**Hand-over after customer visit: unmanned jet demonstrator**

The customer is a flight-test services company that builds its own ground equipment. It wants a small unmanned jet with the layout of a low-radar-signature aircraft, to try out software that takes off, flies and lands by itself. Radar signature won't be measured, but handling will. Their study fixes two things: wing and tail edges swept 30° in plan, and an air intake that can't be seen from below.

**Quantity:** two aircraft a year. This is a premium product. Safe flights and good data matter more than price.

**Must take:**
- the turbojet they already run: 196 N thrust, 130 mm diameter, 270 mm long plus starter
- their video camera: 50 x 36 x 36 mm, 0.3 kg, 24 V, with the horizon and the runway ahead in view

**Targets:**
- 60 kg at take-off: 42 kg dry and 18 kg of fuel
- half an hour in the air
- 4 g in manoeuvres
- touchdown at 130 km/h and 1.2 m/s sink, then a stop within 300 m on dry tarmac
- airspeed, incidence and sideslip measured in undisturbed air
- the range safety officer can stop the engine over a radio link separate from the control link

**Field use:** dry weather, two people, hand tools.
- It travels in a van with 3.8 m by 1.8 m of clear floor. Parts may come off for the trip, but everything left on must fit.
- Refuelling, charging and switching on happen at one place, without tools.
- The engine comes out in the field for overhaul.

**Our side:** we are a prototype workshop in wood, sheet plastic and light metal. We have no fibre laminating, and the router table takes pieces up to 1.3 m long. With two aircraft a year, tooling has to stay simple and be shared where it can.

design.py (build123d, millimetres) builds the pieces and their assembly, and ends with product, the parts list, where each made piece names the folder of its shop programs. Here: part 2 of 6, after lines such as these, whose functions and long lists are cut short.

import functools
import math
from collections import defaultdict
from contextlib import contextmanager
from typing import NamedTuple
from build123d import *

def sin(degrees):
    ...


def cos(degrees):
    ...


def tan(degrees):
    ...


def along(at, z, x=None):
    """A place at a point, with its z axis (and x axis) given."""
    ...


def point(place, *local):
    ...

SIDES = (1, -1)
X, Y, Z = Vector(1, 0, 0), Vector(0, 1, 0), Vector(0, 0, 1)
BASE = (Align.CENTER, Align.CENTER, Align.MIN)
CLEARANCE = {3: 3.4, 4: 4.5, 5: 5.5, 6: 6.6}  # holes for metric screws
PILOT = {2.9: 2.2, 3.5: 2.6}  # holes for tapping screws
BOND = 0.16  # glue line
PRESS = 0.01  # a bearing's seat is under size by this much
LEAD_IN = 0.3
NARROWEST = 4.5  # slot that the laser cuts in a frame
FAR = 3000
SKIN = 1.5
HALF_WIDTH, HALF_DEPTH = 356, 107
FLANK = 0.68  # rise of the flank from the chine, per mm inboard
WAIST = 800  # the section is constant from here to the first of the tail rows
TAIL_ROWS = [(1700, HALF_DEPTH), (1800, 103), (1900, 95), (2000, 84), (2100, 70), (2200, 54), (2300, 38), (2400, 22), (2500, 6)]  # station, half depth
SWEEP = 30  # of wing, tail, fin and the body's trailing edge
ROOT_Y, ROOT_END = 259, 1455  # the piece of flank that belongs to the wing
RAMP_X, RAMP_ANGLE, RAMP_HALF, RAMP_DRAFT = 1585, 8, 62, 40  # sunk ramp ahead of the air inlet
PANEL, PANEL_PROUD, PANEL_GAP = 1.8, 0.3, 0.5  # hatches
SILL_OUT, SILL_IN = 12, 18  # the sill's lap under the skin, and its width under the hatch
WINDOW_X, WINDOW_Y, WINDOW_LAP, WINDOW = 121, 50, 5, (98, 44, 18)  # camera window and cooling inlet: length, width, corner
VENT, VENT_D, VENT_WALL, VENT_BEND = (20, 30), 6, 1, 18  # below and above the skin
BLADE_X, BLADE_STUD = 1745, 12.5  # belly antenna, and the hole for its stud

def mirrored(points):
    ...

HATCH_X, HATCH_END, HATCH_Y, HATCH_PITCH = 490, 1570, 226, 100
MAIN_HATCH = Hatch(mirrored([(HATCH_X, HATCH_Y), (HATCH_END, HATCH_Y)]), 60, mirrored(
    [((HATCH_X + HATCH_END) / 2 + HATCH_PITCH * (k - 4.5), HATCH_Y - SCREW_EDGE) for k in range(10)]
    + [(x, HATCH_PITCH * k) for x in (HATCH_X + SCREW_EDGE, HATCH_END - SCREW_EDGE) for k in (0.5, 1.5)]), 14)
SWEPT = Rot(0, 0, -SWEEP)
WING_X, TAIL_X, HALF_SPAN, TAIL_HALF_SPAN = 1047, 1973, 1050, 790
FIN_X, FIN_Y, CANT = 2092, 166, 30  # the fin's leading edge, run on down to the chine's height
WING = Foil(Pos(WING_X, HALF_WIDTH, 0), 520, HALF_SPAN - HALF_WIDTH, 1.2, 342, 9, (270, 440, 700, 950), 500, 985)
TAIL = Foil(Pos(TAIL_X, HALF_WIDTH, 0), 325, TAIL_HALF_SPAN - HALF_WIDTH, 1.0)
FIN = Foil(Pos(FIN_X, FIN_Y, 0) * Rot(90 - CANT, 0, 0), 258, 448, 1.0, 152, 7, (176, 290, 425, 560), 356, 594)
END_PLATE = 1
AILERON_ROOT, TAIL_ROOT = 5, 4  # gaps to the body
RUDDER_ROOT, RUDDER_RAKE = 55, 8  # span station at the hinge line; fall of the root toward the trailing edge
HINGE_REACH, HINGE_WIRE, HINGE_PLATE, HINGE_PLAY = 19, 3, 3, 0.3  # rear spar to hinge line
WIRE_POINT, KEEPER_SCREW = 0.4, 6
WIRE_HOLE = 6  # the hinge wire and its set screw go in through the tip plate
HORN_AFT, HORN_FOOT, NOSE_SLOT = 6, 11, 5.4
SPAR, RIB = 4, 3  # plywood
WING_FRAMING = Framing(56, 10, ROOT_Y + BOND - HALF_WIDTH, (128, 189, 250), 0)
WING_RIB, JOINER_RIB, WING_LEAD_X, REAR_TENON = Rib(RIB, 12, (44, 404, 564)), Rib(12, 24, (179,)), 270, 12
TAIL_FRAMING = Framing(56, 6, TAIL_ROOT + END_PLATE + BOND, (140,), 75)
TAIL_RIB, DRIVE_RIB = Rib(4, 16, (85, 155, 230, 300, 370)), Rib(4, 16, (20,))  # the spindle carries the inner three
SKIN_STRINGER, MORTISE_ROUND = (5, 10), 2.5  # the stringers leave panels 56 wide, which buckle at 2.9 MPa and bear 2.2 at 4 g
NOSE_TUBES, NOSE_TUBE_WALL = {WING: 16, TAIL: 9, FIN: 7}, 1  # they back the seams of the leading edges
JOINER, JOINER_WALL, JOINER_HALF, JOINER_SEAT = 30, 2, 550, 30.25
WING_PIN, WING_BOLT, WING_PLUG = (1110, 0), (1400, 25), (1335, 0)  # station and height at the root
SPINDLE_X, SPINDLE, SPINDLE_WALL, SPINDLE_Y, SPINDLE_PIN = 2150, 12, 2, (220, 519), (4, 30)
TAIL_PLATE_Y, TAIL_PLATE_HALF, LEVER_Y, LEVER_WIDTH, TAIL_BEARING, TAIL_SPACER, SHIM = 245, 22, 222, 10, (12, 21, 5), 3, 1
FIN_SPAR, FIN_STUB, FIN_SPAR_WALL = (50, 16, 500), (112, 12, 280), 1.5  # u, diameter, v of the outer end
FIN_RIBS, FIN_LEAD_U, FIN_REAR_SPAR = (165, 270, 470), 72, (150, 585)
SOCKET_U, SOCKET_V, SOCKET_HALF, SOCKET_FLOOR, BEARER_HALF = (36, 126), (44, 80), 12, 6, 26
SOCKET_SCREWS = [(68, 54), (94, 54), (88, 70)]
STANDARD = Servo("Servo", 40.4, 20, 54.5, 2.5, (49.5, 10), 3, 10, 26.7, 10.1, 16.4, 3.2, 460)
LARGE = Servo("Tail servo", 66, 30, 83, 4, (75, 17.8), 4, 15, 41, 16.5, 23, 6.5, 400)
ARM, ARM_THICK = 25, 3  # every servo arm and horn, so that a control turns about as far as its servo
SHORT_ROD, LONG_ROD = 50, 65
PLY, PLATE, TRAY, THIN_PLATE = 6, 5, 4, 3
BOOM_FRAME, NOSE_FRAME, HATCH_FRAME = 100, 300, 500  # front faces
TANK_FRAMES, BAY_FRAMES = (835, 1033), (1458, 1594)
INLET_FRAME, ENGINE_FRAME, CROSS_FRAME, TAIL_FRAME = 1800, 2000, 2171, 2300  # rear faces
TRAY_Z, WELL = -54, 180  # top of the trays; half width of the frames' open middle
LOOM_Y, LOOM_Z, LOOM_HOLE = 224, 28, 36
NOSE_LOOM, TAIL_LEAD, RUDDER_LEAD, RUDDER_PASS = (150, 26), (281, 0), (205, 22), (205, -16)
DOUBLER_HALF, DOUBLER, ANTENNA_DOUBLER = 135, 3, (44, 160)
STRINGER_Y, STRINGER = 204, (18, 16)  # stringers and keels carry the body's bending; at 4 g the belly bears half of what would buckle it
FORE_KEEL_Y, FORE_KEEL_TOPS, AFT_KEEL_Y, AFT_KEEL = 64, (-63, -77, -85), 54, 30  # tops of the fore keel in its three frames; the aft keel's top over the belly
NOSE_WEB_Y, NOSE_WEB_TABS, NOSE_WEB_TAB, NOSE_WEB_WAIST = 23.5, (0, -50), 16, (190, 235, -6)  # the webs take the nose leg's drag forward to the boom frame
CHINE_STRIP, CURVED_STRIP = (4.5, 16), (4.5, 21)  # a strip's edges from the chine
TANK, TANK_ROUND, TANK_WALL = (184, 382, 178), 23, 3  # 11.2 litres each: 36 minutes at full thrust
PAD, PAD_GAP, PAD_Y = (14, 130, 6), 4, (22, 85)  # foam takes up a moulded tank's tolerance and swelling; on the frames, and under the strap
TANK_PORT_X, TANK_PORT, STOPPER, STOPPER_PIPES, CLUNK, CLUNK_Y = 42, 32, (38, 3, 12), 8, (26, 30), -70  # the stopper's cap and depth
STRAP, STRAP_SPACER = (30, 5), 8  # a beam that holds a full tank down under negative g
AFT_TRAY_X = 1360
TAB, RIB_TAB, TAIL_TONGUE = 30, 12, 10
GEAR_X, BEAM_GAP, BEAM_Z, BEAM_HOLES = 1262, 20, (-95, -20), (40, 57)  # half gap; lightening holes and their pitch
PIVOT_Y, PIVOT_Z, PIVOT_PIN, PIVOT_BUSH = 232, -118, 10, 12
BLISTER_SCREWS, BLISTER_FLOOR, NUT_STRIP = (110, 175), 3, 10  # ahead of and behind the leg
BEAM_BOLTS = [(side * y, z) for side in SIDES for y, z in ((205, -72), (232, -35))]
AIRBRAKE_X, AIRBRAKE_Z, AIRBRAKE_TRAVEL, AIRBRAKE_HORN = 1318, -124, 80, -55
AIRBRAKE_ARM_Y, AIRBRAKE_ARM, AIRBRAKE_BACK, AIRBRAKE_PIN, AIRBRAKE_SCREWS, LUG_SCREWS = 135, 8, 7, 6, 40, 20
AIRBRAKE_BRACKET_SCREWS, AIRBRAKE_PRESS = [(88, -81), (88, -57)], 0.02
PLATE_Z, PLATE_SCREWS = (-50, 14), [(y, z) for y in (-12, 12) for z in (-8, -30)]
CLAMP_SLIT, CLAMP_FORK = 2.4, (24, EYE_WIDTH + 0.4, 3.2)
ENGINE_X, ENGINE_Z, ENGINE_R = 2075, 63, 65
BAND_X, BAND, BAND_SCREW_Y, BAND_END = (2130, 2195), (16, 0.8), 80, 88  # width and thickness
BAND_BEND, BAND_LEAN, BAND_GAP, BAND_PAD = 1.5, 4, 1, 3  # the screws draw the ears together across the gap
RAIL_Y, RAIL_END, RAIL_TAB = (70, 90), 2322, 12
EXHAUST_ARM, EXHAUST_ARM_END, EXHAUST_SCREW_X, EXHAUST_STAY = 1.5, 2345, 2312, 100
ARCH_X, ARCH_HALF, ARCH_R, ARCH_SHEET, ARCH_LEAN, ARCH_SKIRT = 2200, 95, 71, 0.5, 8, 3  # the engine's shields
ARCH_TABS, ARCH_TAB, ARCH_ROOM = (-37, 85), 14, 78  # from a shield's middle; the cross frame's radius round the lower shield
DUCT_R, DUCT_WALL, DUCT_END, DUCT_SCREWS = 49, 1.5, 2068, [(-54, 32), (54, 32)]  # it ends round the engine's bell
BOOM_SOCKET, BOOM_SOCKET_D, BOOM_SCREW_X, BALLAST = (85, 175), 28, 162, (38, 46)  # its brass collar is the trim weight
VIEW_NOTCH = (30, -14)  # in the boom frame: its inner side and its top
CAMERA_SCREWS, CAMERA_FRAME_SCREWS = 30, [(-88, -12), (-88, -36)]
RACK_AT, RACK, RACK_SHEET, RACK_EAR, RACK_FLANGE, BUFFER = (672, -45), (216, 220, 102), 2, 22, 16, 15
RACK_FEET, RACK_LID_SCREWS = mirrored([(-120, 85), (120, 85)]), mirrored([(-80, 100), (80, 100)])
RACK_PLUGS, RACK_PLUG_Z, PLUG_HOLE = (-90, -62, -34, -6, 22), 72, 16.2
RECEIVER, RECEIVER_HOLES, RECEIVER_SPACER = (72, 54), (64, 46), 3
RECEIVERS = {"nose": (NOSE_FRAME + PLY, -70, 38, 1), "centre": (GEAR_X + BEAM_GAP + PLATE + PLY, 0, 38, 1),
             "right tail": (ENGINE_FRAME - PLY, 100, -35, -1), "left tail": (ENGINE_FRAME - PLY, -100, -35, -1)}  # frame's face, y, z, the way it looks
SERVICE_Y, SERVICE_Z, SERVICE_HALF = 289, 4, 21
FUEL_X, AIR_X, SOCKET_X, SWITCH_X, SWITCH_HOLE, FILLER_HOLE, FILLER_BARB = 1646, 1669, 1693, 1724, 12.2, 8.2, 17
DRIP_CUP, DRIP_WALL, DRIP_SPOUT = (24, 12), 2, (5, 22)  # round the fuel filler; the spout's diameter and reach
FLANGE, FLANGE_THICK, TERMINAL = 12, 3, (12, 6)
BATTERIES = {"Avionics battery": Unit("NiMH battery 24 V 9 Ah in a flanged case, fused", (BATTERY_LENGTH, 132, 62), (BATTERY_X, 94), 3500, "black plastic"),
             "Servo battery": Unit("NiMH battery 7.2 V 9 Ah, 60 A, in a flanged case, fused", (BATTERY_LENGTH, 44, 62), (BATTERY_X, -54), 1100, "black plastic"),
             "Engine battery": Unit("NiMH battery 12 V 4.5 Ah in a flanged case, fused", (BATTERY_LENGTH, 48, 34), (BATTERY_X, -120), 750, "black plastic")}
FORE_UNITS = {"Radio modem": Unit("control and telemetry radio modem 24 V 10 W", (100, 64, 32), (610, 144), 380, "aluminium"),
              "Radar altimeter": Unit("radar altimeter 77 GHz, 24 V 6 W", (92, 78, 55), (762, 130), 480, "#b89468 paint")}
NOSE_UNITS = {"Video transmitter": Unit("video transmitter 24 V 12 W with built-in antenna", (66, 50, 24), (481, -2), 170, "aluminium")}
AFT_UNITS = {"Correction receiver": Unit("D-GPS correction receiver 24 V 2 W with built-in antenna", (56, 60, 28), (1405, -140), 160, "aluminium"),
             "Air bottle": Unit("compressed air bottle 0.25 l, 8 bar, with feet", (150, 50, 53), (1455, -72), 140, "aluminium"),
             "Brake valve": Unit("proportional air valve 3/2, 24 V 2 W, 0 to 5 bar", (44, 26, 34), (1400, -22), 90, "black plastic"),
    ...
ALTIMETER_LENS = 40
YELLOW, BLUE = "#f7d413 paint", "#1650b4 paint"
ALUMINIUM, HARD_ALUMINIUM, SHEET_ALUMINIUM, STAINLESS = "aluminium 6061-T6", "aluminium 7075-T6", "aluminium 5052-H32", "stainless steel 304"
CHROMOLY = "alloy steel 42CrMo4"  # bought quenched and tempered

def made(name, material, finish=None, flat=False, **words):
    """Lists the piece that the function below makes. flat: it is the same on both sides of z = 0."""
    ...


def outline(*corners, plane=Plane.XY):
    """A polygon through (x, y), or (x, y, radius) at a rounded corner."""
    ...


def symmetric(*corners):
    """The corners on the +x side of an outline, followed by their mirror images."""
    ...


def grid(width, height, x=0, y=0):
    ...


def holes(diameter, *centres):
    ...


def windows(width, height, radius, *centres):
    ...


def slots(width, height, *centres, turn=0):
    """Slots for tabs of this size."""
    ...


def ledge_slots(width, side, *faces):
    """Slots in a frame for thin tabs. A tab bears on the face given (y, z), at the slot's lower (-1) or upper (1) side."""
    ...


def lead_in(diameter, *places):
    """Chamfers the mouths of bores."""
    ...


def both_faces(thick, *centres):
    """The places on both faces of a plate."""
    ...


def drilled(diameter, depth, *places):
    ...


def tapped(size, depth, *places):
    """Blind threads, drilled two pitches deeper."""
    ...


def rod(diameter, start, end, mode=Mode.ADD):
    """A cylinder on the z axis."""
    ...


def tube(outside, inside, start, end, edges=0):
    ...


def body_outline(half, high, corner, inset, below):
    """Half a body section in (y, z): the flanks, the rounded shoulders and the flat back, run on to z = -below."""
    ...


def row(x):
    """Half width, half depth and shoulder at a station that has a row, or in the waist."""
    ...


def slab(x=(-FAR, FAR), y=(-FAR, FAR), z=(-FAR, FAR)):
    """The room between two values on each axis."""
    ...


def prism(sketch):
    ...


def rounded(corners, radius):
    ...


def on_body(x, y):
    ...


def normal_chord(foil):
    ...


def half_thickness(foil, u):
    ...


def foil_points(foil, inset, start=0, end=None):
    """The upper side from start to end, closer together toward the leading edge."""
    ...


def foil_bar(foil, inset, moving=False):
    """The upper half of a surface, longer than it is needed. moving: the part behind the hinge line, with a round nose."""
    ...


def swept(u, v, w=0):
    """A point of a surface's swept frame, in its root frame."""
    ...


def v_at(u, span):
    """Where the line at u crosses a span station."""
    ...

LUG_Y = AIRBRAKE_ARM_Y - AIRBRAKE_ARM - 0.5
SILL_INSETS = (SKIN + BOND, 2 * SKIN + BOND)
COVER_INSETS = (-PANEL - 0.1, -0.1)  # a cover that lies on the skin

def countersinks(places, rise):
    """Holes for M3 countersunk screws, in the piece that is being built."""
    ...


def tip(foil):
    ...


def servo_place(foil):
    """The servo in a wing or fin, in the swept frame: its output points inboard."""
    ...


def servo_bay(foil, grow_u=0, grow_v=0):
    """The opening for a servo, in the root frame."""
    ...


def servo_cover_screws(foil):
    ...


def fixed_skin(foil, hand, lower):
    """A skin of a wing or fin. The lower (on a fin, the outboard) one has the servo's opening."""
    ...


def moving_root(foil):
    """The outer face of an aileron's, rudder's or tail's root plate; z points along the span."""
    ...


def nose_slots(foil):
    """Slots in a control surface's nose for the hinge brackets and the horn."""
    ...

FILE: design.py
def moving_skin(foil, hand):
    """A skin of an aileron, rudder or tail."""
    with BuildPart() as skin:
        add(foil_bar(foil, 0, foil is not TAIL))
        add(slab(y=(-50, tip(foil)), z=(BOND / 2, FAR)), mode=Mode.INTERSECT)
        add(foil_bar(foil, foil.wall, foil is not TAIL), mode=Mode.SUBTRACT)
        split(bisect_by=moving_root(foil).offset(END_PLATE + BOND), keep=Keep.TOP)
        for slot in nose_slots(foil) if foil.hinges else []:
            add(prism(slot), mode=Mode.SUBTRACT)
        if hand < 0:
            mirror(about=Plane.XZ, mode=Mode.REPLACE)
    return skin.part


@made("Right upper wing skin", "ABS", YELLOW)
def make_right_upper_wing_skin():
    return fixed_skin(WING, 1, False)


@made("Right lower wing skin", "ABS", YELLOW)
def make_right_lower_wing_skin():
    return fixed_skin(WING, -1, True)


@made("Left upper wing skin", "ABS", YELLOW)
def make_left_upper_wing_skin():
    return fixed_skin(WING, -1, False)


@made("Left lower wing skin", "ABS", YELLOW)
def make_left_lower_wing_skin():
    return fixed_skin(WING, 1, True)


@made("Right inboard fin skin", "ABS", YELLOW)
def make_right_inboard_fin_skin():
    return fixed_skin(FIN, 1, False)


@made("Right outboard fin skin", "ABS", YELLOW)
def make_right_outboard_fin_skin():
    return fixed_skin(FIN, -1, True)


@made("Left inboard fin skin", "ABS", YELLOW)
def make_left_inboard_fin_skin():
    return fixed_skin(FIN, -1, False)


@made("Left outboard fin skin", "ABS", YELLOW)
def make_left_outboard_fin_skin():
    return fixed_skin(FIN, 1, True)


@made("Aileron skin A", "ABS", YELLOW)
def make_aileron_skin_a():
    return moving_skin(WING, 1)


@made("Aileron skin B", "ABS", YELLOW)
def make_aileron_skin_b():
    return moving_skin(WING, -1)


@made("Rudder skin A", "ABS", YELLOW)
def make_rudder_skin_a():
    return moving_skin(FIN, 1)


@made("Rudder skin B", "ABS", YELLOW)
def make_rudder_skin_b():
    return moving_skin(FIN, -1)


@made("Tail skin A", "ABS", YELLOW)
def make_tail_skin_a():
    return moving_skin(TAIL, 1)


@made("Tail skin B", "ABS", YELLOW)
def make_tail_skin_b():
    return moving_skin(TAIL, -1)


# ======== Frames, walls and trays. A frame is drawn in (y, z), as seen from behind ========

MAIN_FRAMES = (GEAR_X - BEAM_GAP - PLATE - PLY, GEAR_X + BEAM_GAP + PLATE)
TANK_X = ((TANK_FRAMES[0] + PLY + TANK_FRAMES[1]) / 2, (TANK_FRAMES[1] + PLY + MAIN_FRAMES[0]) / 2)
WALL_Y = ROOT_Y - PLY / 2
FLOOR_Z = -HALF_DEPTH + SKIN + BOND  # underside of the doublers
TANK_TOP = FLOOR_Z + DOUBLER + TANK[2]
FRAME_TOP = TANK_TOP + PAD_GAP - STRAP_SPACER  # of the stringers, and of the frames under the main hatch
RAIL_Z = ENGINE_Z - BAND_GAP / 2 - BAND[1]  # top of the engine rails
BEARER = FIN.root * Pos(0, 0, SOCKET_HALF + PLATE / 2)
LOOMS = [(side * LOOM_Y, LOOM_Z) for side in SIDES]


def body_section(x, inset=SKIN + BOND, chine=10):
    """The room inside the skin at a station, less a way for the glue or a strip along the chines."""
    with BuildSketch() as shape:
        add(Face(body_outline(*row(x), inset, 0)))
        mirror(about=Plane.XZ)
        Rectangle(2 * (row(x)[0] - chine), FAR, mode=Mode.INTERSECT)
    return shape.sketch


def sill_relief(x, *spans):
    """Room for a hatch's sill in a frame's upper edge."""
    with BuildSketch() as relief:
        for start, end in spans:
            add(outline((start, 1), (end, 1), (end, 200), (start, 200)))
        add(body_section(x, SILL_INSETS[1] + BOND), mode=Mode.SUBTRACT)
    return relief.sketch


def belly(x):
    """The height at which a keel or web stands on the belly."""
    return SKIN + BOND - on_body(x, 0).position.Z


def keel_top(x):
    """Of the aft keel, in the frame at a station."""
    return AFT_KEEL - row(x)[1]


def keel_notches(y, top):
    """In the lower edge of the frame that is being drawn."""
    slots(PLY, HALF_DEPTH, *[(side * y, top - HALF_DEPTH / 2) for side in SIDES])


def stringer_slots(open_above=False):
    high = STRINGER[1] * (4 if open_above else 1)
    slots(STRINGER[0], high, *[(side * STRINGER_Y, FRAME_TOP - STRINGER[1] + high / 2) for side in SIDES])


def web_slots(*heights):
    slots(PLY, NOSE_WEB_TAB, *[(side * NOSE_WEB_Y, z) for side in SIDES for z in heights])


def bay_frame():
    """What the frames under the main hatch share: a low top edge, notches for the stringers, and holes for the looms."""
    with BuildSketch() as frame:
        add(body_section(WAIST))
        with Locations((0, FRAME_TOP)):
            Rectangle(2 * (HATCH_Y + SILL_OUT + 2), 50, align=(Align.CENTER, Align.MIN), mode=Mode.SUBTRACT)
        stringer_slots(True)
        holes(LOOM_HOLE, *LOOMS)
    return frame.sketch


def receiver_screws(name):
    _, y, z, _ = RECEIVERS[name]
    return grid(*RECEIVER_HOLES, y, z)


def unit_screws(unit):
    """The holes in a unit's flanges, from its middle. A battery's front flange goes into a slot instead."""
    length, width, _ = unit.size
    ends = [1] if unit in BATTERIES.values() else SIDES
    return [(end * (length + FLANGE) / 2, y) for end in ends for y in ([0] if width < 70 else [12 - width / 2, width / 2 - 12])]


def seat_holes(units):
    return [(unit.at[0] + x, unit.at[1] + y) for unit in units.values() for x, y in unit_screws(unit)]


@made("Boom frame", "plywood", flat=True)
def make_boom_frame():
    with BuildPart() as frame:
        with BuildSketch():
            add(body_section(BOOM_FRAME))
            holes(BOOM_SOCKET_D + BOND, (0, 0))
            web_slots(NOSE_WEB_TABS[0])
            (inner, top), pane = VIEW_NOTCH, WINDOW[1] / 2 + WINDOW_LAP + 1
            for side in SIDES:  # the camera looks, and the cooling air flows, through these notches
                add(outline(*[(side * y, *rest) for y, *rest in ((WINDOW_Y - pane, -50), (WINDOW_Y - pane, top - 10), (inner, top - 10), (inner, top, 4),
                                                                 (WINDOW_Y + pane, top, 4), (WINDOW_Y + pane, -50))][::side]), mode=Mode.SUBTRACT)
        extrude(amount=PLY / 2, both=True)
    return frame.part


@made("Nose frame", "plywood", flat=True)
def make_nose_frame():
    with BuildPart() as frame:
        with BuildSketch():
            add(body_section(NOSE_FRAME))
            holes(CLEARANCE[5], *PLATE_SCREWS)
            holes(CLEARANCE[4], *CAMERA_FRAME_SCREWS)
            holes(CLEARANCE[3], *receiver_screws("nose"))
            holes(LOOM_HOLE, *[(side * NOSE_LOOM[0], NOSE_LOOM[1]) for side in SIDES])
            windows(26, 24, 5, (ARM, 34))  # for the steering rod
            ledge_slots(TAB, -1, (0, TRAY_Z - TRAY))
            web_slots(*NOSE_WEB_TABS)
            keel_notches(FORE_KEEL_Y, FORE_KEEL_TOPS[0])
            for battery in BATTERIES.values():
                ledge_slots(battery.size[1] - 10, 1, (battery.at[1], TRAY_Z + FLANGE_THICK))
        extrude(amount=PLY / 2, both=True)
    return frame.part


@made("Hatch frame", "plywood", flat=True)
def make_hatch_frame():
    floor, top = TRAY_Z - TRAY - 0.1, 66
    with BuildPart() as frame:
        with BuildSketch():
            add(body_section(HATCH_FRAME))
            add(sill_relief(HATCH_FRAME, (-HATCH_Y - 4, HATCH_Y + 4)), mode=Mode.SUBTRACT)
            add(outline(*symmetric((WELL, floor), (WELL, top, 20))), mode=Mode.SUBTRACT)
            holes(16, *[(y, on_body(x, y).position.Z - 6) for x, y in MAIN_HATCH.screws if x < HATCH_FRAME])  # for the anchor nuts
            holes(LOOM_HOLE, *LOOMS)
            stringer_slots(True)
            keel_notches(FORE_KEEL_Y, FORE_KEEL_TOPS[1])
        extrude(amount=PLY / 2, both=True)
    return frame.part


@made("Tank frame", "plywood", flat=True)
def make_tank_frame():
    with BuildPart() as frame:
        with BuildSketch():
            add(bay_frame())
            windows(130, 110, 25, (-98, -18), (98, -18))
            keel_notches(FORE_KEEL_Y, FORE_KEEL_TOPS[2])
            ledge_slots(TAB, -1, (0, TRAY_Z - TRAY))
            slots(PLY, TAB, (-WALL_Y, -TAB / 2), (WALL_Y, -TAB / 2))
        extrude(amount=PLY / 2, both=True)
    return frame.part


@made("Main frame", "plywood", flat=True)
def make_main_frame():
    end = ROOT_Y - PLY - 0.1
    with BuildPart() as frame:
        with BuildSketch():
            add(bay_frame())
            add(outline(*symmetric((end, -200), (end, -TAB), (ROOT_Y, -TAB), (ROOT_Y, 0), (end, 0), (end, 200))), mode=Mode.INTERSECT)
            windows(110, 56, 20, (-115, 22), (115, 22))
            holes(CLEARANCE[5], *BEAM_BOLTS)
            holes(CLEARANCE[4], *AIRBRAKE_BRACKET_SCREWS)
            holes(CLEARANCE[3], *receiver_screws("centre"))
            keel_notches(AFT_KEEL_Y, keel_top(WAIST))
        extrude(amount=PLY / 2, both=True)
    return frame.part


@made("Bay frame", "plywood", flat=True)
def make_bay_frame():
    with BuildPart() as frame:
        with BuildSketch():
            add(bay_frame())
            add(outline(*symmetric((WELL, TRAY_Z - TRAY - 0.1), (WELL, 200))), mode=Mode.SUBTRACT)
            keel_notches(AFT_KEEL_Y, keel_top(WAIST))
            slots(PLY, TAB, (-WALL_Y, -TAB / 2), (WALL_Y, -TAB / 2))
        extrude(amount=PLY / 2, both=True)
    return frame.part


@made("Ramp frame", "plywood", flat=True)
def make_ramp_frame():
    with BuildPart() as frame:
        with BuildSketch():
            add(body_section(WAIST))
            slots(2 * RAMP_HALF + 10, 9, (0, HALF_DEPTH))  # under the inlet's ramp
            windows(2 * WELL, 110, 30, (0, 20))
            ledge_slots(TAB, -1, (0, TRAY_Z - TRAY))
            holes(LOOM_HOLE, *LOOMS)
            ledge_slots(TAB, -1, (SERVICE_Y, SERVICE_Z - TRAY))
            stringer_slots()
            keel_notches(AFT_KEEL_Y, keel_top(WAIST))
        extrude(amount=PLY / 2, both=True)
    return frame.part


@made("Inlet frame", "plywood", flat=True)
def make_inlet_frame():
    """Halves the bay under the inlet's ramp, and carries the rear end of the service panel."""
    floor, half = HALF_DEPTH - (INLET_FRAME - RAMP_X) * tan(RAMP_ANGLE) - (SKIN + BOND) / cos(RAMP_ANGLE), RAMP_HALF + 1
    with BuildPart() as frame:
        with BuildSketch():
            add(body_section(INLET_FRAME, chine=CHINE_STRIP[1] + 1))
            add(outline(*symmetric((half, floor), (half + 50 * tan(RAMP_DRAFT), floor + 50))), mode=Mode.SUBTRACT)
            windows(2 * WELL, 100, 30, (0, 3))
            holes(60, *[(side * 228, 0) for side in SIDES])
            ledge_slots(TAB, -1, (SERVICE_Y, SERVICE_Z - TRAY))
            stringer_slots()
            keel_notches(AFT_KEEL_Y, keel_top(INLET_FRAME))
        extrude(amount=TRAY / 2, both=True)
    return frame.part


def standing_web(start, end, *top):
    """The outline of a keel or web that stands on the belly between two stations. top: its other corners, from the rear forward."""
    foot = [(x, belly(x)) for x in [start + (end - start) * k / 14 for k in range(15)]]
    with BuildSketch() as shape:
        with BuildLine():
            Spline(*foot)
            Polyline(foot[-1], *top, foot[0])
        make_face()
    return shape.sketch


def relief(start, end, rise):
    """Room in a keel's or web's lower edge for what lies on the belly."""
    add(outline((start, -2 * HALF_DEPTH), (end, -2 * HALF_DEPTH), (end, belly(end) + rise), (start, belly(start) + rise)), mode=Mode.SUBTRACT)


@made("Nose web", "plywood", flat=True)
def make_nose_web():
    start, end, (dip, rise, waist), top = BOOM_FRAME + PLY + 0.1, NOSE_FRAME - 0.1, NOSE_WEB_WAIST, NOSE_WEB_TABS[0] + NOSE_WEB_TAB / 2
    with BuildPart() as web:
        with BuildSketch():
            add(standing_web(start, end, (end, top), (rise + 25, top), (rise, waist), (dip, waist), (dip - 25, top), (start, top)))
            with Locations((start - PLY / 2, NOSE_WEB_TABS[0]), *[(end + PLY / 2, z) for z in NOSE_WEB_TABS]):
                Rectangle(PLY, NOSE_WEB_TAB)
            relief(start - 1, WINDOW_X + WINDOW[0] / 2 + WINDOW_LAP + 1, SKIN + 1)
        extrude(amount=PLY / 2, both=True)
    return web.part


@made("Fore keel", "plywood", flat=True)
def make_fore_keel():
    (front, middle, rear), top, end = FORE_KEEL_TOPS, TRAY_Z - TRAY - 0.1, TANK_FRAMES[0] + PLY
    first, last = NOSE_FRAME + PLY + 0.1, TANK_FRAMES[0] - 0.1
    with BuildPart() as keel:
        with BuildSketch():
            add(standing_web(NOSE_FRAME, end, (end, rear), (last, rear), (last, top), (first, top), (first, front), (NOSE_FRAME, front)))
            slots(PLY, HALF_DEPTH, (HATCH_FRAME + PLY / 2, middle + HALF_DEPTH / 2))
            holes(22, *[(x, -81) for x in range(560, 820, 40)])
        extrude(amount=PLY / 2, both=True)
    return keel.part


@made("Aft keel", "plywood", flat=True)
def make_aft_keel():
    start, level = MAIN_FRAMES[1] + 0.1, TAIL_ROWS[0][0]
    steps = [(x - ahead, keel_top(x)) for x in (ENGINE_FRAME, INLET_FRAME) for ahead in (0, 10)]
    with BuildPart() as keel:
        with BuildSketch():
            add(outline((start, FLOOR_Z), (level, FLOOR_Z), (level, keel_top(level)), (start, keel_top(level))))
            add(standing_web(level, ENGINE_FRAME, *steps, (level, keel_top(level))))
            for x, half in ((AIRBRAKE_X, BEAM_GAP), (BLADE_X, ANTENNA_DOUBLER[0] / 2)):
                relief(x - half - 1, x + half + 1, DOUBLER + BOND)
        extrude(amount=PLY / 2, both=True)
    return keel.part


@made("Service panel", ALUMINIUM, "aluminium", flat=True)
def make_service_panel():
    start, end = BAY_FRAMES[1] + PLY + 0.1, INLET_FRAME - TRAY - 0.1
    with BuildPart() as panel:
        with BuildSketch():
            add(outline(*mirrored([(start - PLY, TAB / 2), (start, TAB / 2), (start, SERVICE_HALF), (end, SERVICE_HALF), (end, TAB / 2), (end + TRAY, TAB / 2)])))
            holes(FILLER_HOLE, (FUEL_X, 0), (AIR_X, 0))
            holes(PLUG_HOLE, (SOCKET_X, 0))
            holes(SWITCH_HOLE, (SWITCH_X, 0))
        extrude(amount=TRAY / 2, both=True)
    return panel.part


@made("Drip cup", "resin", "black plastic")
def make_drip_cup():
    """Catches what drips from the fuel filler, and keeps it from the socket and the switch."""
    (across, high), (spout, reach) = DRIP_CUP, DRIP_SPOUT
    outlet = along((0, 0, DRIP_WALL + 1), -Y)
    with BuildPart() as cup:
        rod(across, 0, high)
        with Locations(outlet):
            Cylinder(spout / 2, reach, align=BASE)
        rod(across - 2 * DRIP_WALL, DRIP_WALL, high, Mode.SUBTRACT)
        drilled(spout - 2.4, reach - across / 2 + 2 * DRIP_WALL, outlet * Pos(0, 0, reach))
        drilled(FILLER_HOLE, DRIP_WALL, (0, 0, DRIP_WALL))
    return cup.part


def engine_box_slots(rail):
    """For the tail plates, fin bearers and engine rails, in the frame that is being drawn."""
    bearer = BEARER.position
    for side in SIDES:
        slots(PLATE, TAB, (side * (TAIL_PLATE_Y + PLATE / 2), 0))
        slots(PLATE, TAB, (side * bearer.Y, bearer.Z), turn=-side * CANT)
        slots(rail, PLATE, (side * sum(RAIL_Y) / 2, RAIL_Z - PLATE / 2))


@made("Engine frame", "plywood", flat=True)
def make_engine_frame():
    with BuildPart() as frame:
        with BuildSketch():
            add(body_section(ENGINE_FRAME))
            Rectangle(2 * HALF_WIDTH, 2 * TAIL_TONGUE)
            slots(PLATE, TAIL_TONGUE, *[(side * (HALF_WIDTH - PLATE / 2), 0) for side in SIDES])  # for the tail root ribs
            stringer_slots()
            keel_notches(AFT_KEEL_Y, keel_top(ENGINE_FRAME))
            add(sill_relief(ENGINE_FRAME, (-TAIL_PLATE_Y - 1, -122), (122, TAIL_PLATE_Y + 1)), mode=Mode.SUBTRACT)
            with Locations((0, ENGINE_Z + 50)):
                SlotCenterToCenter(100, 2 * (DUCT_R + BOND), 90, mode=Mode.SUBTRACT)
            engine_box_slots(RAIL_TAB)
            holes(CLEARANCE[4], *DUCT_SCREWS)
            windows(70, 44, 15, (-196, -34), (196, -34))
            holes(44, (-122, 38), (122, 38))
            holes(LOOM_HOLE, (0, -25))
            holes(20, *[(side * y, z) for side in SIDES for y, z in (TAIL_LEAD, RUDDER_LEAD)])
            holes(CLEARANCE[3], *receiver_screws("right tail"), *receiver_screws("left tail"))
        extrude(amount=PLY / 2, both=True)
    return frame.part


@made("Cross frame", HARD_ALUMINIUM, "aluminium", flat=True)
def make_cross_frame():
    """Grips the fins' sockets and bearers, so that a fin's bending does not twist its bearer, and ties the tails' two bearings together."""
    floor, rail, rib, play = belly(CROSS_FRAME), RAIL_Z - PLATE - BOND / 2, HALF_WIDTH - PLATE - 0.1, BOND / 2
    stub = lambda y: (y, skin_room(TAIL, (CROSS_FRAME - TAIL_X) * cos(SWEEP) + (HALF_WIDTH - y) * sin(SWEEP), SKIN))
    flank = mirrored([(296, flank_height(296)), (336, flank_height(336)), stub(337), stub(rib), (rib, RIB_TAB / 2), (HALF_WIDTH, RIB_TAB / 2)])
    seat = SOCKET_V[0] / cos(SWEEP) - (CROSS_FRAME - FIN_X) * tan(SWEEP) - play  # where the socket's lower face crosses the frame
    grip = [(-BEARER_HALF - play, SOCKET_HALF + PLATE + play), (BEARER_HALF + play, SOCKET_HALF + PLATE + play), (BEARER_HALF + play, SOCKET_HALF + play),
            (100, SOCKET_HALF + play), (100, -SOCKET_HALF - play), (seat, -SOCKET_HALF - play), (seat, SOCKET_HALF - play), (-BEARER_HALF - play, SOCKET_HALF - play)]
    with BuildPart() as frame:
        with BuildSketch():
            add(outline(*symmetric((236, floor), *flank[::-1], (262, 50), (118, 50), (110, rail))))
            holes(2 * ARCH_ROOM, (0, RAIL_Z - PLATE + RAIL_Z - ENGINE_Z))
            for side in SIDES:
                add(outline(*[(side * at.Y, at.Z) for at in (point(FIN.root, 0, *spot) for spot in grip)][::side]), mode=Mode.SUBTRACT)
                slots(PLATE, 2 * TAIL_PLATE_HALF, (side * (TAIL_PLATE_Y + PLATE / 2), 0))
                holes(44, (side * 284, 0))
                for window in ([(48, -44), (118, -44), (122, -14), (150, 37), (90, 37)], [(146, -44), (233, -44), (233, 37), (221, 37), (187, -22)]):
                    add(rounded([(side * y, z) for y, z in window[::side]], 4), mode=Mode.SUBTRACT)
        extrude(amount=THIN_PLATE / 2, both=True)
    return frame.part


@made("Tail frame", ALUMINIUM, "aluminium", flat=True)
def make_tail_frame():
    deep, ear = row(TAIL_FRAME)[1] - SKIN - BOND / 2, RAIL_Y[1] + 4
    with BuildPart() as frame:
        with BuildSketch():
            add(outline(*symmetric((230, -deep), (275, -21, 4), (275, 21, 4), (243, 32), (122, 32), (122, deep), (ear, deep), (ear, ENGINE_Z + 8, 3))))
            holes(108, (0, ENGINE_Z))
            windows(84, 42, 12, (-86, -4), (86, -4))
            windows(54, 46, 12, (-204, -2), (204, -2))
            windows(64, 24, 10, (0, -12))
            engine_box_slots(RAIL_Y[1] - RAIL_Y[0])
        extrude(amount=THIN_PLATE / 2, both=True)
    return frame.part


def flank_height(y):
    """Room between the chine's plane and the skin."""
    return (HALF_WIDTH - y) * FLANK - (SKIN + BOND) * math.hypot(1, FLANK)


def wing_root_holes():
    holes(JOINER_SEAT, (GEAR_X, 0))
    holes(22, WING_PLUG)


@made("Root wall", "plywood", flat=True)
def make_root_wall():
    start, end, high = TANK_FRAMES[1] + PLY + 0.1, BAY_FRAMES[0] - 0.1, flank_height(ROOT_Y)
    with BuildPart() as wall:
        with BuildSketch():
            add(outline((start, -high), (end, -high), (end, -TAB), (end + PLY, -TAB), (end + PLY, 0), (end, 0), (end, high),
                        (start, high), (start, 0), (start - PLY, 0), (start - PLY, -TAB), (start, -TAB)))
            slots(PLY, TAB, *[(x + PLY / 2, -TAB / 2) for x in MAIN_FRAMES])
            wing_root_holes()
            holes(8.2, WING_PIN)
            holes(CLEARANCE[6], WING_BOLT)
        extrude(amount=PLY / 2, both=True)
    return wall.part


@made("Wing joiner", HARD_ALUMINIUM, "aluminium")
def make_wing_joiner():
    return tube(JOINER, JOINER - 2 * JOINER_WALL, -JOINER_HALF, JOINER_HALF)


@made("Stringer", "beech")
def make_stringer():
    with BuildPart() as stringer:
        add(slab((HATCH_FRAME, ENGINE_FRAME), (-STRINGER[0] / 2, STRINGER[0] / 2), (-STRINGER[1], 0)))
        drilled(PILOT[3.5], 13, *[(x, 0, 0) for x in TANK_X])
    return stringer.part


@made("Fore tray", ALUMINIUM, "aluminium", flat=True)
def make_fore_tray():
    start, end = NOSE_FRAME + PLY + 0.1, TANK_FRAMES[0] - 0.1
    with BuildPart() as tray:
        with BuildSketch():
            add(outline(*mirrored([(start - PLY, TAB / 2), (start, TAB / 2), (start, 162), (400, WELL - 2), (end, WELL - 2), (end, TAB / 2), (end + PLY, TAB / 2)])))
            windows(140, 90, 15, (405, 94), (405, -80))
            windows(190, 190, 15, RACK_AT)
            holes(ALTIMETER_LENS + 2, FORE_UNITS["Radar altimeter"].at)
            holes(4, *seat_holes(BATTERIES | NOSE_UNITS | FORE_UNITS), *[(RACK_AT[0] + x, RACK_AT[1] + y) for x, y in RACK_FEET])  # M4
        extrude(amount=TRAY / 2, both=True)
    return tray.part


@made("Aft tray", ALUMINIUM, "aluminium", flat=True)
def make_aft_tray():
    end = BAY_FRAMES[1] - 0.1
    with BuildPart() as tray:
        with BuildSketch():
            add(outline(*mirrored([(AFT_TRAY_X, WELL - 2), (end, WELL - 2), (end, TAB / 2), (end + PLY, TAB / 2)])))
            windows(44, 60, 12, AFT_UNITS["Termination receiver"].at)
            windows(70, 50, 12, AFT_UNITS["Servo fuse box"].at)
            windows(110, 40, 12, (1455, -72))
            windows(30, 160, 12, (1566, 84))
            windows(44, 50, 12, *[AFT_UNITS[name].at for name in ("Correction receiver", "Engine controller")])
            windows(50, 36, 12, AFT_UNITS["Air trap"].at)
            windows(70, 26, 12, (1500, 155))
            holes(4, *seat_holes(AFT_UNITS))  # M4
        extrude(amount=TRAY / 2, both=True)
    return tray.part


def doubler(length, *screws):
    with BuildPart() as floor:
        with BuildSketch():
            RectangleRounded(length, 2 * DOUBLER_HALF, 5)
            if screws:
                holes(CLEARANCE[4], *screws)
        extrude(amount=DOUBLER / 2, both=True)
    return floor.part


@made("Tank floor", "plywood", flat=True)
def make_tank_floor():
    return doubler(TANK[0] + 2 * PAD_GAP - 2)


@made("Belly doubler", "plywood", flat=True)
def make_belly_doubler():
    """One lies across the seam, the other under the heads of the airbrake's screws."""
    return doubler(2 * BEAM_GAP, *grid(LUG_SCREWS, 2 * LUG_Y))


@made("Nut strip", ALUMINIUM, "aluminium", flat=True)
def make_nut_strip():
    """Bonded into the belly, for the two screws of a fairing."""
    apart = BLISTER_SCREWS[1] - BLISTER_SCREWS[0]
    with BuildPart() as strip:
        with BuildSketch():
            SlotCenterToCenter(apart, NUT_STRIP)
            holes(3, (-apart / 2, 0), (apart / 2, 0))  # M3
        extrude(amount=TRAY / 2, both=True)
    return strip.part


@made("Antenna doubler", "plywood", flat=True)
def make_antenna_doubler():
    with BuildPart() as plate:
        with BuildSketch():
            RectangleRounded(*ANTENNA_DOUBLER, 10)
            holes(BLADE_STUD, (0, 0))
        extrude(amount=DOUBLER / 2, both=True)
    return plate.part


@made("Vent doubler", "plywood", flat=True)
def make_vent_doubler():
    return tube(30, VENT_D + BOND, -PLY / 2, PLY / 2)


@made("Fuel tank", "HDPE", "white plastic")
def make_fuel_tank():
    with BuildPart() as tank:
        add(tank_form(0))
        add(tank_form(TANK_WALL), mode=Mode.SUBTRACT)
        drilled(TANK_PORT, 2 * TANK_WALL, (TANK_PORT_X, 0, TANK[2] / 2))
    return tank.part


def tank_form(inset):
    with BuildPart() as form:
        Box(*[size - 2 * inset for size in TANK])
        fillet(form.edges(), TANK_ROUND - inset)
    return form.part


@made("Tank pad", "foam", "dark grey foam", flat=True)
def make_tank_pad():
    """Drawn free: the tank squeezes it by a third."""
    with BuildPart() as pad:
        Box(*PAD)
    return pad.part


@made("Tank strap", ALUMINIUM, "aluminium", flat=True)
def make_tank_strap():
    with BuildPart() as strap:
        with BuildSketch():
            RectangleRounded(STRAP[0], 2 * STRINGER_Y + 14, 4)
            holes(4, (0, -STRINGER_Y), (0, STRINGER_Y))
        extrude(amount=STRAP[1] / 2, both=True)
    return strap.part


def between_frames(*heights):
    """An outline from the engine frame to the tail frame with a tab in each, through (station, half height)."""
    start, end = ENGINE_FRAME + 0.1, TAIL_FRAME - THIN_PLATE - 0.1
    edge = [(min(max(x, start), end), high) for x, high in heights]
    return outline(*mirrored([(start - PLY, TAB / 2), (start, TAB / 2), *edge, (end, TAB / 2), (end + THIN_PLATE, TAB / 2)]))


def servo_seat(servo, at=(0, 0)):
    """The window and the tapped holes for a servo that lies along x, in the sketch that is being drawn."""
    middle = (at[0] + servo.nose - servo.length / 2, at[1])
    windows(servo.length + 0.5, servo.width + 0.5, 0.5, middle)
    holes(servo.screw, *grid(*servo.holes, *middle))

@made("Tail plate", ALUMINIUM, "aluminium", flat=True)
def make_tail_plate():
    with BuildPart() as plate:
        with BuildSketch():
            add(between_frames((ENGINE_FRAME, 19), (2025, 26), (2115, 26), (SPINDLE_X, TAIL_PLATE_HALF), (CROSS_FRAME + 5, TAIL_PLATE_HALF), (TAIL_FRAME, 19)))
            servo_seat(LARGE, (SPINDLE_X - LONG_ROD, 0))
            holes(TAIL_BEARING[1] - PRESS, (SPINDLE_X, 0))
            holes(22, *[(x, 0) for x in (2194, 2222, 2250, 2278)])
        extrude(amount=PLATE / 2, both=True)
        lead_in(TAIL_BEARING[1] - PRESS, *both_faces(PLATE, (SPINDLE_X, 0)))
    return plate.part


@made("Fin bearer", HARD_ALUMINIUM, "aluminium", flat=True)
def make_fin_bearer():
    with BuildPart() as bearer:
        with BuildSketch():
            add(between_frames((ENGINE_FRAME, BEARER_HALF), (TAIL_FRAME, BEARER_HALF)))
            holes(5, *[(FIN_X + at.X, at.Y) for at in (swept(*screw) for screw in SOCKET_SCREWS)])  # M5
            holes(34, *[(x, 0) for x in (2030, 2075, 2120, 2272)])
        extrude(amount=PLATE / 2, both=True)
    return bearer.part


@made("Fin socket", ALUMINIUM, "aluminium", flat=True)
def make_fin_socket():
    with BuildPart() as socket:
        add(slab(SOCKET_U, SOCKET_V, (-SOCKET_HALF, SOCKET_HALF)))
        for u, diameter, _ in (FIN_SPAR, FIN_STUB):
            drilled(diameter + 0.1, SOCKET_V[1] - SOCKET_V[0] - SOCKET_FLOOR, along((u, SOCKET_V[1], 0), Y))
            lead_in(diameter + 0.1, along((u, SOCKET_V[1], 0), Y))
        drilled(CLEARANCE[5], SOCKET_FLOOR, along((FIN_STUB[0], SOCKET_V[0], 0), -Y))
        drilled(CLEARANCE[5], 2 * SOCKET_HALF, *[(u, v, SOCKET_HALF) for u, v in SOCKET_SCREWS])
    return socket.part


@made("Engine rail", ALUMINIUM, "aluminium", flat=True)
def make_engine_rail():
    """Its shoulders put the thrust into the engine frame."""
    start, half = ENGINE_FRAME + 0.1, (RAIL_Y[1] - RAIL_Y[0]) / 2
    with BuildPart() as rail:
        with BuildSketch():
            add(Pos(0, sum(RAIL_Y) / 2) * outline(*mirrored([(start - PLY, RAIL_TAB / 2), (start, RAIL_TAB / 2), (start, half), (RAIL_END, half)])))
            holes(4, *[(x, BAND_SCREW_Y) for x in (*BAND_X, EXHAUST_SCREW_X, *[ARCH_X + side * tab for side in SIDES for tab in ARCH_TABS])])  # M4
        extrude(amount=PLATE / 2, both=True)
    return rail.part


# ======== Spars, ribs and end plates of the flying surfaces ========

STREAMWISE = 1 / cos(SWEEP)  # a section along the stream is so much longer than one square to the leading edge
TAIL_OFF = 22  # ribs end this far ahead of the trailing edge


def foil_section(foil, inset, start=0, end=None, stretch=1):
    """A whole section from start to end. One that starts at the hinge line has the control surface's round nose."""
    nose = half_thickness(foil, start) - inset
    upper = [(u * stretch, w) for u, w in foil_points(foil, inset, start, end)]
    if start and start == foil.hinge:
        upper[0] = (start * stretch, nose)
    lower = [(u, -w) for u, w in reversed(upper)]
    with BuildSketch() as shape:
        with BuildLine():
            if start == 0:
                Spline(*lower, *upper[1:])
            else:
                Spline(*lower)
                if start == foil.hinge:
                    Spline(*[((start - nose * cos(a)) * stretch, nose * sin(a)) for a in range(-90, 91, 15)])
                else:
                    Line(lower[-1], upper[0])
                Spline(*upper)
            Line(upper[-1], lower[0])
        make_face()
    return shape.sketch


def rear_spar_u(foil):
    """The front face of the spar that carries the hinge brackets."""
    return foil.hinge - HINGE_REACH - SPAR


def skin_room(foil, u, wall=None):
    """Half the height that the skins and their glue leave at u."""
    return half_thickness(foil, u) - ((wall or foil.wall) + BOND) * math.hypot(1, half_thickness(foil, u + 0.5) - half_thickness(foil, u - 0.5))


def mortise_length(rib, thick):
    """Of a square-cut hole in a spar, through which a rib runs along the stream."""
    return rib.thick * STREAMWISE + thick * tan(SWEEP)


def mortises(framing, *ribs):
    """The routed mortises of a main spar."""
    with BuildSketch() as cuts:
        for rib in ribs:
            with Locations(*[(v_at(framing.u + framing.thick / 2, span), 0) for span in rib.spans]):
                RectangleRounded(mortise_length(rib, framing.thick) + 2 * MORTISE_ROUND, rib.tenon + BOND, MORTISE_ROUND)
    return cuts.sketch


def spar_section(foil, framing):
    """The corners (height, depth) of a main spar, whose edges are bevelled to the skins."""
    return symmetric(*[(skin_room(foil, framing.u + framing.thick / 2 + depth), depth) for depth in (-framing.thick / 2, framing.thick / 2)])


def main_spar(foil, framing, *ribs):
    """Along x, with the values of v. Its inner end is cut along the stream."""
    start, end = v_at(framing.u + framing.thick / 2, framing.start), v_at(framing.u, tip(foil) - 1)
    with BuildPart() as beam:
        extrude(outline(*spar_section(foil, framing), plane=Plane.YZ.offset(end)), end - start + framing.thick, dir=-X)
        split(bisect_by=Plane((start, 0, 0), z_dir=(cos(SWEEP), 0, -sin(SWEEP))), keep=Keep.TOP)
        extrude(mortises(framing, *ribs), framing.thick, both=True, mode=Mode.SUBTRACT)
    return beam.part


def rear_spar(foil, start, end, *ribs):
    """From v = start to end, with mortises for the hinge brackets and the ribs."""
    u = rear_spar_u(foil)
    high = half_thickness(foil, u + SPAR) - foil.wall - BOND
    with BuildPart() as web:
        with BuildSketch():
            add(outline(*mirrored([(start, high), (end, high)])))
            slots(HINGE_PLATE, 10, *[(v, 0) for v in foil.hinges])
            for rib in ribs:
                slots(mortise_length(rib, SPAR), REAR_TENON, *[(v_at(u + SPAR / 2, span), 0) for span in rib.spans])
        extrude(amount=SPAR / 2, both=True)
    return web.part


@made("Wing front spar", "ash")
def make_wing_front_spar():
    return main_spar(WING, WING_FRAMING, WING_RIB, JOINER_RIB)


@made("Tail spar", "spruce")
def make_tail_spar():
    return main_spar(TAIL, TAIL_FRAMING, TAIL_RIB, DRIVE_RIB)


@made("Wing rear spar", "plywood", flat=True)
def make_wing_rear_spar():
    u = rear_spar_u(WING)
    return rear_spar(WING, v_at(u + SPAR, WING_FRAMING.start), v_at(u, tip(WING) - 1), WING_RIB, JOINER_RIB)


@made("Fin rear spar", "plywood", flat=True)
def make_fin_rear_spar():
    return rear_spar(FIN, *FIN_REAR_SPAR)


def stringer_top(foil, u):
    return min(skin_room(foil, u + side * SKIN_STRINGER[0] / 2) for side in SIDES)


def skin_stringer(foil, framing):
    with BuildPart() as strip:
        Box(*SKIN_STRINGER, round((tip(foil) - framing.stringer_start) * STREAMWISE) - SKIN_STRINGER[0], align=BASE)
    return strip.part


@made("Wing stringer", "spruce")
def make_wing_stringer():
    return skin_stringer(WING, WING_FRAMING)


@made("Tail stringer", "spruce")
def make_tail_stringer():
    return skin_stringer(TAIL, TAIL_FRAMING)


def nose_tube(foil, start):
    """Along z, with the values of v, from a span station to the tip."""
    return tube(NOSE_TUBES[foil], NOSE_TUBES[foil] - 2 * NOSE_TUBE_WALL, round(v_at(NOSE_TUBES[foil], start)), round(v_at(0, tip(foil) - 1)))


def nose_tube_u(foil):
    """Where the tube lies against both skins."""
    reach = NOSE_TUBES[foil] / 2 + foil.wall + BOND / 2
    return max(u + math.sqrt(max(reach ** 2 - half_thickness(foil, u) ** 2, 0)) for u in [reach * k / 100 for k in range(100)])


@made("Wing nose tube", "ABS", "white plastic")
def make_wing_nose_tube():
    return nose_tube(WING, 2)


@made("Tail nose tube", "ABS", "white plastic")
def make_tail_nose_tube():
    return nose_tube(TAIL, TAIL_FRAMING.start + 2)


@made("Fin nose tube", "ABS", "white plastic")
def make_fin_nose_tube():
    return nose_tube(FIN, 85)


def rib_outline(foil, framing, rib, end, notches=True):
    """A rib along the stream, from its tenon through the spar to u = end, notched for the stringers."""
    skew = rib.thick / 2 * sin(SWEEP)
    start = framing.u + framing.thick + skew + BOND
    upper = [(u * STREAMWISE, min(skin_room(foil, u - skew), skin_room(foil, u + skew))) for u in [start + (end - start) * k / 10 for k in range(11)]]
    lower = [(x, -w) for x, w in upper]
    with BuildSketch() as shape:
        with BuildLine():
            Spline(*upper)
            Spline(*lower)
            for k in (0, -1):
                Line(upper[k], lower[k])
        make_face()
        add(outline(*mirrored([((framing.u - skew) * STREAMWISE, rib.tenon / 2), (upper[1][0], rib.tenon / 2)])[::-1]))
        for u in framing.stringers * notches:
            slots(SKIN_STRINGER[0] * STREAMWISE + rib.thick * tan(SWEEP), 2 * SKIN_STRINGER[1], *[(u * STREAMWISE, side * stringer_top(foil, u)) for side in SIDES])
    return shape.sketch


def wing_rib(rib):
    """With a tenon in each spar. The joiner runs through the inner ribs."""
    skew, u = rib.thick / 2 * sin(SWEEP), rear_spar_u(WING)
    with BuildPart() as plate:
        with BuildSketch():
            add(rib_outline(WING, WING_FRAMING, rib, u - skew - BOND))
            add(outline(*mirrored([((u - 10) * STREAMWISE, REAR_TENON / 2), ((u + SPAR + 1 - skew) * STREAMWISE, REAR_TENON / 2)])[::-1]))
            holes(JOINER_SEAT, (GEAR_X - WING_X - rib.spans[0] * tan(SWEEP), 0))
            holes(20, (WING_LEAD_X, 0))
        extrude(amount=rib.thick / 2, both=True)
    return plate.part


@made("Wing rib", "plywood", flat=True)
def make_wing_rib():
    return wing_rib(WING_RIB)


@made("Joiner rib", "plywood", flat=True)
def make_joiner_rib():
    """Hands the spar's load to the end of the joiner."""
    return wing_rib(JOINER_RIB)


@made("Wing root rib", "plywood", flat=True)
def make_wing_root_rib():
    high = flank_height(ROOT_Y + PLY + BOND) + (SKIN - WING.wall) * math.hypot(1, FLANK)
    front, rear, thick = WING_FRAMING.u, rear_spar_u(WING), WING_FRAMING.thick
    station = lambda u, depth: WING_X + u * STREAMWISE + (WING_FRAMING.start + depth) * tan(SWEEP)  # where a spar's face crosses the rib
    low, tall = [skin_room(WING, u) + BOND / 2 for u in (front, front + thick)]
    with BuildPart() as rib:
        with BuildSketch():
            add(outline(*mirrored([(WING_X + 5, high), (ROOT_END - 5, high)])))
            add(outline(*mirrored([(WING_X, low), (station(front, 0), low), (station(front + thick, 0), tall), (station(front + thick, PLY) + BOND / 2, tall)])), mode=Mode.SUBTRACT)
            slots(station(rear + SPAR, PLY) - station(rear, 0), 2 * (half_thickness(WING, rear + SPAR) - WING.wall - BOND), (station(rear + SPAR / 2, PLY / 2), 0))
            wing_root_holes()
            holes(8.1, WING_PIN)
            holes(8, WING_BOLT)
        extrude(amount=PLY / 2, both=True)
    return rib.part


@made("Root fillet rib", "plywood", YELLOW, flat=True)
def make_root_fillet_rib():
    """Closes the body's fillet beside the aileron."""
    with BuildPart() as rib:
        extrude(foil_section(WING, SKIN + BOND + 0.1, (ROOT_END + 12 - WING_X) * cos(SWEEP), normal_chord(WING) - 12, STREAMWISE), RIB / 2, both=True)
    return rib.part


@made("Tail root rib", ALUMINIUM, YELLOW, flat=True)
def make_tail_root_rib():
    """Its nose is keyed into the engine frame, and the cross frame into it, close behind the bearing."""
    seat, at = spindle_in(-PLATE / 2), lambda x: x - TAIL_X + PLATE / 2 * tan(SWEEP)
    with BuildPart() as rib:
        with BuildSketch():
            add(foil_section(TAIL, SKIN + BOND + 0.1, at(ENGINE_FRAME + 0.5) * cos(SWEEP), normal_chord(TAIL) - TAIL_OFF, STREAMWISE))
            with Locations((at(ENGINE_FRAME), 0)):
                Rectangle(2 * PLY, TAIL_TONGUE)
            slots(NARROWEST, RIB_TAB, (at(CROSS_FRAME - THIN_PLATE / 2), 0))
            holes(TAIL_BEARING[1] - PRESS, seat)
            windows(46, 20, 9, (70, 0), (126, 0))
        extrude(amount=PLATE / 2, both=True)
        lead_in(TAIL_BEARING[1] - PRESS, *both_faces(PLATE, seat))
    return rib.part


def spindle_in(span):
    """Where the spindle crosses a tail's section, from its leading edge."""
    return SPINDLE_X - TAIL_X - span * tan(SWEEP), 0


@made("Tail rib", "plywood", flat=True)
def make_tail_rib():
    with BuildPart() as rib:
        with BuildSketch():
            add(rib_outline(TAIL, TAIL_FRAMING, TAIL_RIB, normal_chord(TAIL) - TAIL_OFF))
            holes(SPINDLE + 0.1, *[spindle_in(span) for span in TAIL_RIB.spans[:2]])
            windows(40, 12, 5, (200, 0))
        extrude(amount=TAIL_RIB.thick / 2, both=True)
    return rib.part


@made("Tail drive rib", "plywood", flat=True)
def make_tail_drive_rib():
    """The spindle's cross pin lies in it."""
    with BuildPart() as rib:
        with BuildSketch():
            add(rib_outline(TAIL, TAIL_FRAMING, DRIVE_RIB, normal_chord(TAIL) - TAIL_OFF, notches=False))
            holes(SPINDLE + 0.1, spindle_in(DRIVE_RIB.spans[0]))
            slots(*reversed(SPINDLE_PIN), spindle_in(DRIVE_RIB.spans[0]))
        extrude(amount=DRIVE_RIB.thick / 2, both=True)
    return rib.part


@made("Fin rib", "plywood", flat=True)
def make_fin_rib():
    with BuildPart() as rib:
        with BuildSketch():
            add(foil_section(FIN, FIN.wall + BOND, 10, rear_spar_u(FIN) - BOND / 3))
            for u, diameter, _ in (FIN_SPAR, FIN_STUB):
                holes(diameter + 0.1, (u, 0))
            holes(12, (FIN_LEAD_U, 0))
        extrude(amount=RIB / 2, both=True)
    return rib.part


def hinge_rib(foil, horn=False):
    """A rib of a control surface, on the hinge wire."""
    with BuildPart() as rib:
        with BuildSketch():
            add(foil_section(foil, foil.wall + BOND, foil.hinge, normal_chord(foil) - TAIL_OFF))
            if horn:
                with Locations((foil.hinge + HORN_AFT, -ARM / 2)):
                    SlotCenterToCenter(ARM, 2 * (HORN_FOOT - HORN_AFT), 90)
                holes(3, (foil.hinge + HORN_AFT, -ARM))  # M3
            holes(HINGE_WIRE + 0.1, (foil.hinge, 0))
        extrude(amount=RIB / 2, both=True)
    return rib.part


@made("Aileron rib", "plywood", flat=True)
def make_aileron_rib():
    return hinge_rib(WING)


@made("Rudder rib", "plywood", flat=True)
def make_rudder_rib():
    return hinge_rib(FIN)


@made("Aileron horn", ALUMINIUM, "aluminium", flat=True)
def make_aileron_horn():
    return hinge_rib(WING, True)


@made("Rudder horn", ALUMINIUM, "aluminium", flat=True)
def make_rudder_horn():
    return hinge_rib(FIN, True)


@made("Hinge bracket", ALUMINIUM, "aluminium", flat=True)
def make_hinge_bracket():
    seat = -HINGE_REACH - SPAR - 0.1
    with BuildPart() as bracket:
        with BuildSketch():
            add(outline(*mirrored([(seat - 4, 9), (seat, 9), (seat, 5), (-HINGE_REACH, 5), (0, 4.5)])))
            Circle(4.5)
            holes(HINGE_WIRE + 0.1, (0, 0))
        extrude(amount=HINGE_PLATE / 2, both=True)
    return bracket.part


def hinge_wire(foil):
    """It lies loose between the root plate and a set screw, and can be drawn out through the tip. Its inner end is pointed."""
    start = (Axis(swept(foil.hinge, 0), swept(0, 1)).intersect(moving_root(foil).offset(END_PLATE)) - swept(foil.hinge, 0)).length + 1
    with BuildPart() as wire:
        rod(HINGE_WIRE, round(start), foil.keeper + RIB / 2)
        chamfer(wire.edges().sort_by(Axis.Z)[0], WIRE_POINT)
    return wire.part


@made("Aileron hinge wire", STAINLESS)
def make_aileron_hinge_wire():
    return hinge_wire(WING)


@made("Rudder hinge wire", STAINLESS)
def make_rudder_hinge_wire():
    return hinge_wire(FIN)


def end_plate(foil, start=0, end=None, stretch=STREAMWISE, hole=()):
    with BuildPart() as plate:
        with BuildSketch():
            add(foil_section(foil, 0, start, end, stretch))
            if hole:
                holes(*hole)
        extrude(amount=END_PLATE / 2, both=True)
    return plate.part


def fixed_end(foil):
    return foil.hinge - half_thickness(foil, foil.hinge) - 1.5


@made("Wing tip plate", "ABS", YELLOW, flat=True)
def make_wing_tip_plate():
    return end_plate(WING, end=fixed_end(WING))


@made("Fin tip plate", "ABS", YELLOW, flat=True)
def make_fin_tip_plate():
    return end_plate(FIN, end=fixed_end(FIN))


@made("Aileron end plate", "ABS", YELLOW, flat=True)
def make_aileron_end_plate():
    return end_plate(WING, WING.hinge)


@made("Aileron tip plate", "ABS", YELLOW, flat=True)
def make_aileron_tip_plate():
    return end_plate(WING, WING.hinge, hole=(WIRE_HOLE, (WING.hinge * STREAMWISE, 0)))


@made("Rudder tip plate", "ABS", YELLOW, flat=True)
def make_rudder_tip_plate():
    return end_plate(FIN, FIN.hinge, hole=(WIRE_HOLE, (FIN.hinge * STREAMWISE, 0)))


@made("Rudder root plate", "ABS", YELLOW, flat=True)
def make_rudder_root_plate():
    return end_plate(FIN, FIN.hinge, stretch=1 / cos(SWEEP - RUDDER_RAKE))


@made("Tail tip plate", "ABS", YELLOW, flat=True)
def make_tail_tip_plate():
    return end_plate(TAIL)


@made("Tail root plate", "ABS", YELLOW, flat=True)
def make_tail_root_plate():
    return end_plate(TAIL, hole=(SPINDLE + BOND, spindle_in(TAIL_ROOT + END_PLATE / 2)))


@made("Fin spar", HARD_ALUMINIUM, "aluminium")
def make_fin_spar():
    return tube(FIN_SPAR[1], FIN_SPAR[1] - 2 * FIN_SPAR_WALL, SOCKET_V[0] + SOCKET_FLOOR + 1, FIN_SPAR[2])


@made("Fin stub", HARD_ALUMINIUM, "aluminium")
def make_fin_stub():
    with BuildPart() as stub:
        rod(FIN_STUB[1], SOCKET_V[0] + SOCKET_FLOOR, FIN_STUB[2])
        tapped(5, 13, along((0, 0, SOCKET_V[0] + SOCKET_FLOOR), -Z))
    return stub.part


@made("Tail spindle", CHROMOLY, "blackened steel")
def make_tail_spindle():
    """Along z, with the values of y in the aircraft."""
    with BuildPart() as spindle:
        add(tube(SPINDLE, SPINDLE - 2 * SPINDLE_WALL, *SPINDLE_Y))
        drilled(4.1, SPINDLE, along((0, SPINDLE / 2, LEVER_Y + LEVER_WIDTH / 2), Y))
        drilled(SPINDLE_PIN[0], SPINDLE, along((SPINDLE / 2, 0, HALF_WIDTH + DRIVE_RIB.spans[0]), X))
    return spindle.part


@made("Tail spacer", ALUMINIUM, "aluminium")
def make_tail_spacer():
    return tube(15, SPINDLE + 0.1, 0, TAIL_SPACER, LEAD_IN)


@made("Lever spacer", ALUMINIUM, "aluminium")
def make_lever_spacer():
    """From the shims beside the lever to the inner bearing."""
    return tube(15, SPINDLE + 0.1, LEVER_Y + LEVER_WIDTH + SHIM, TAIL_PLATE_Y - 1, LEAD_IN)


@made("Tail lever", ALUMINIUM, "aluminium", flat=True)
def make_tail_lever():
    """Slit at one side, so that its cross screw also squeezes out the play."""
    with BuildPart() as lever:
        with BuildSketch():
            add(outline(*symmetric((11, -10, 5), (11, 6, 10), (4.5, ARM + 5, 4))))
            holes(SPINDLE + 0.03, (0, 0))
            slots(SPINDLE, CLAMP_SLIT, (SPINDLE / 2 + 2, 0))
            holes(3, (0, ARM))  # M3
        extrude(amount=LEVER_WIDTH / 2, both=True)
        lead_in(SPINDLE, *both_faces(LEVER_WIDTH, (0, 0)))
        tapped(4, 27, along((0, -10, 0), -Y))
        drilled(4.1, 10, along((0, -10, 0), -Y))
    return lever.part


def servo_holes(servo):
    return grid(*servo.holes, servo.nose - servo.length / 2)


def servo_cover(foil, hand):
    """It lies on the skin over the opening, and carries the servo on two posts. Modelled, like the skins, on top."""
    at, post, (inner, outer) = servo_place(foil).position, 10, (COVER_INSETS[1], COVER_INSETS[0])
    front, back = at.X + STANDARD.nose - STANDARD.length - 0.3, at.X + STANDARD.nose + 0.3
    with BuildPart() as cover:
        add(prism(servo_bay(foil, 3, 12)))
        add(foil_bar(foil, outer), mode=Mode.INTERSECT)
        add(foil_bar(foil, inner), mode=Mode.SUBTRACT)
        for u in (front - 8, back):
            top = half_thickness(foil, u + 4) + PANEL / 2
            add(SWEPT * slab((u, u + 8), (at.Y, at.Y + post), (-at.Z - STANDARD.width / 2, top)))
        add(SWEPT * slab((at.X - 14, at.X + 14), (foil.horn - 2.5, foil.horn + 2.5)), mode=Mode.SUBTRACT)
        drilled(PILOT[2.9], post, *[SWEPT * along((at.X + x, at.Y, y - at.Z), -Y) for x, y in servo_holes(STANDARD)])
        countersinks(servo_cover_screws(foil), -outer)
        if hand < 0:
            mirror(about=Plane.XZ, mode=Mode.REPLACE)
    return cover.part


@made("Right wing servo cover", "resin", YELLOW)
def make_right_wing_servo_cover():
    return servo_cover(WING, -1)


@made("Left wing servo cover", "resin", YELLOW)
def make_left_wing_servo_cover():
    return servo_cover(WING, 1)


@made("Right fin servo cover", "resin", YELLOW)
def make_right_fin_servo_cover():
    return servo_cover(FIN, -1)


@made("Left fin servo cover", "resin", YELLOW)
def make_left_fin_servo_cover():
    return servo_cover(FIN, 1)


# ======== Main gear. The leg is drawn in (y, z) about its pivot, wheel and brake about the axle ========

PIVOT = along((GEAR_X, PIVOT_Y, PIVOT_Z), X, Y)
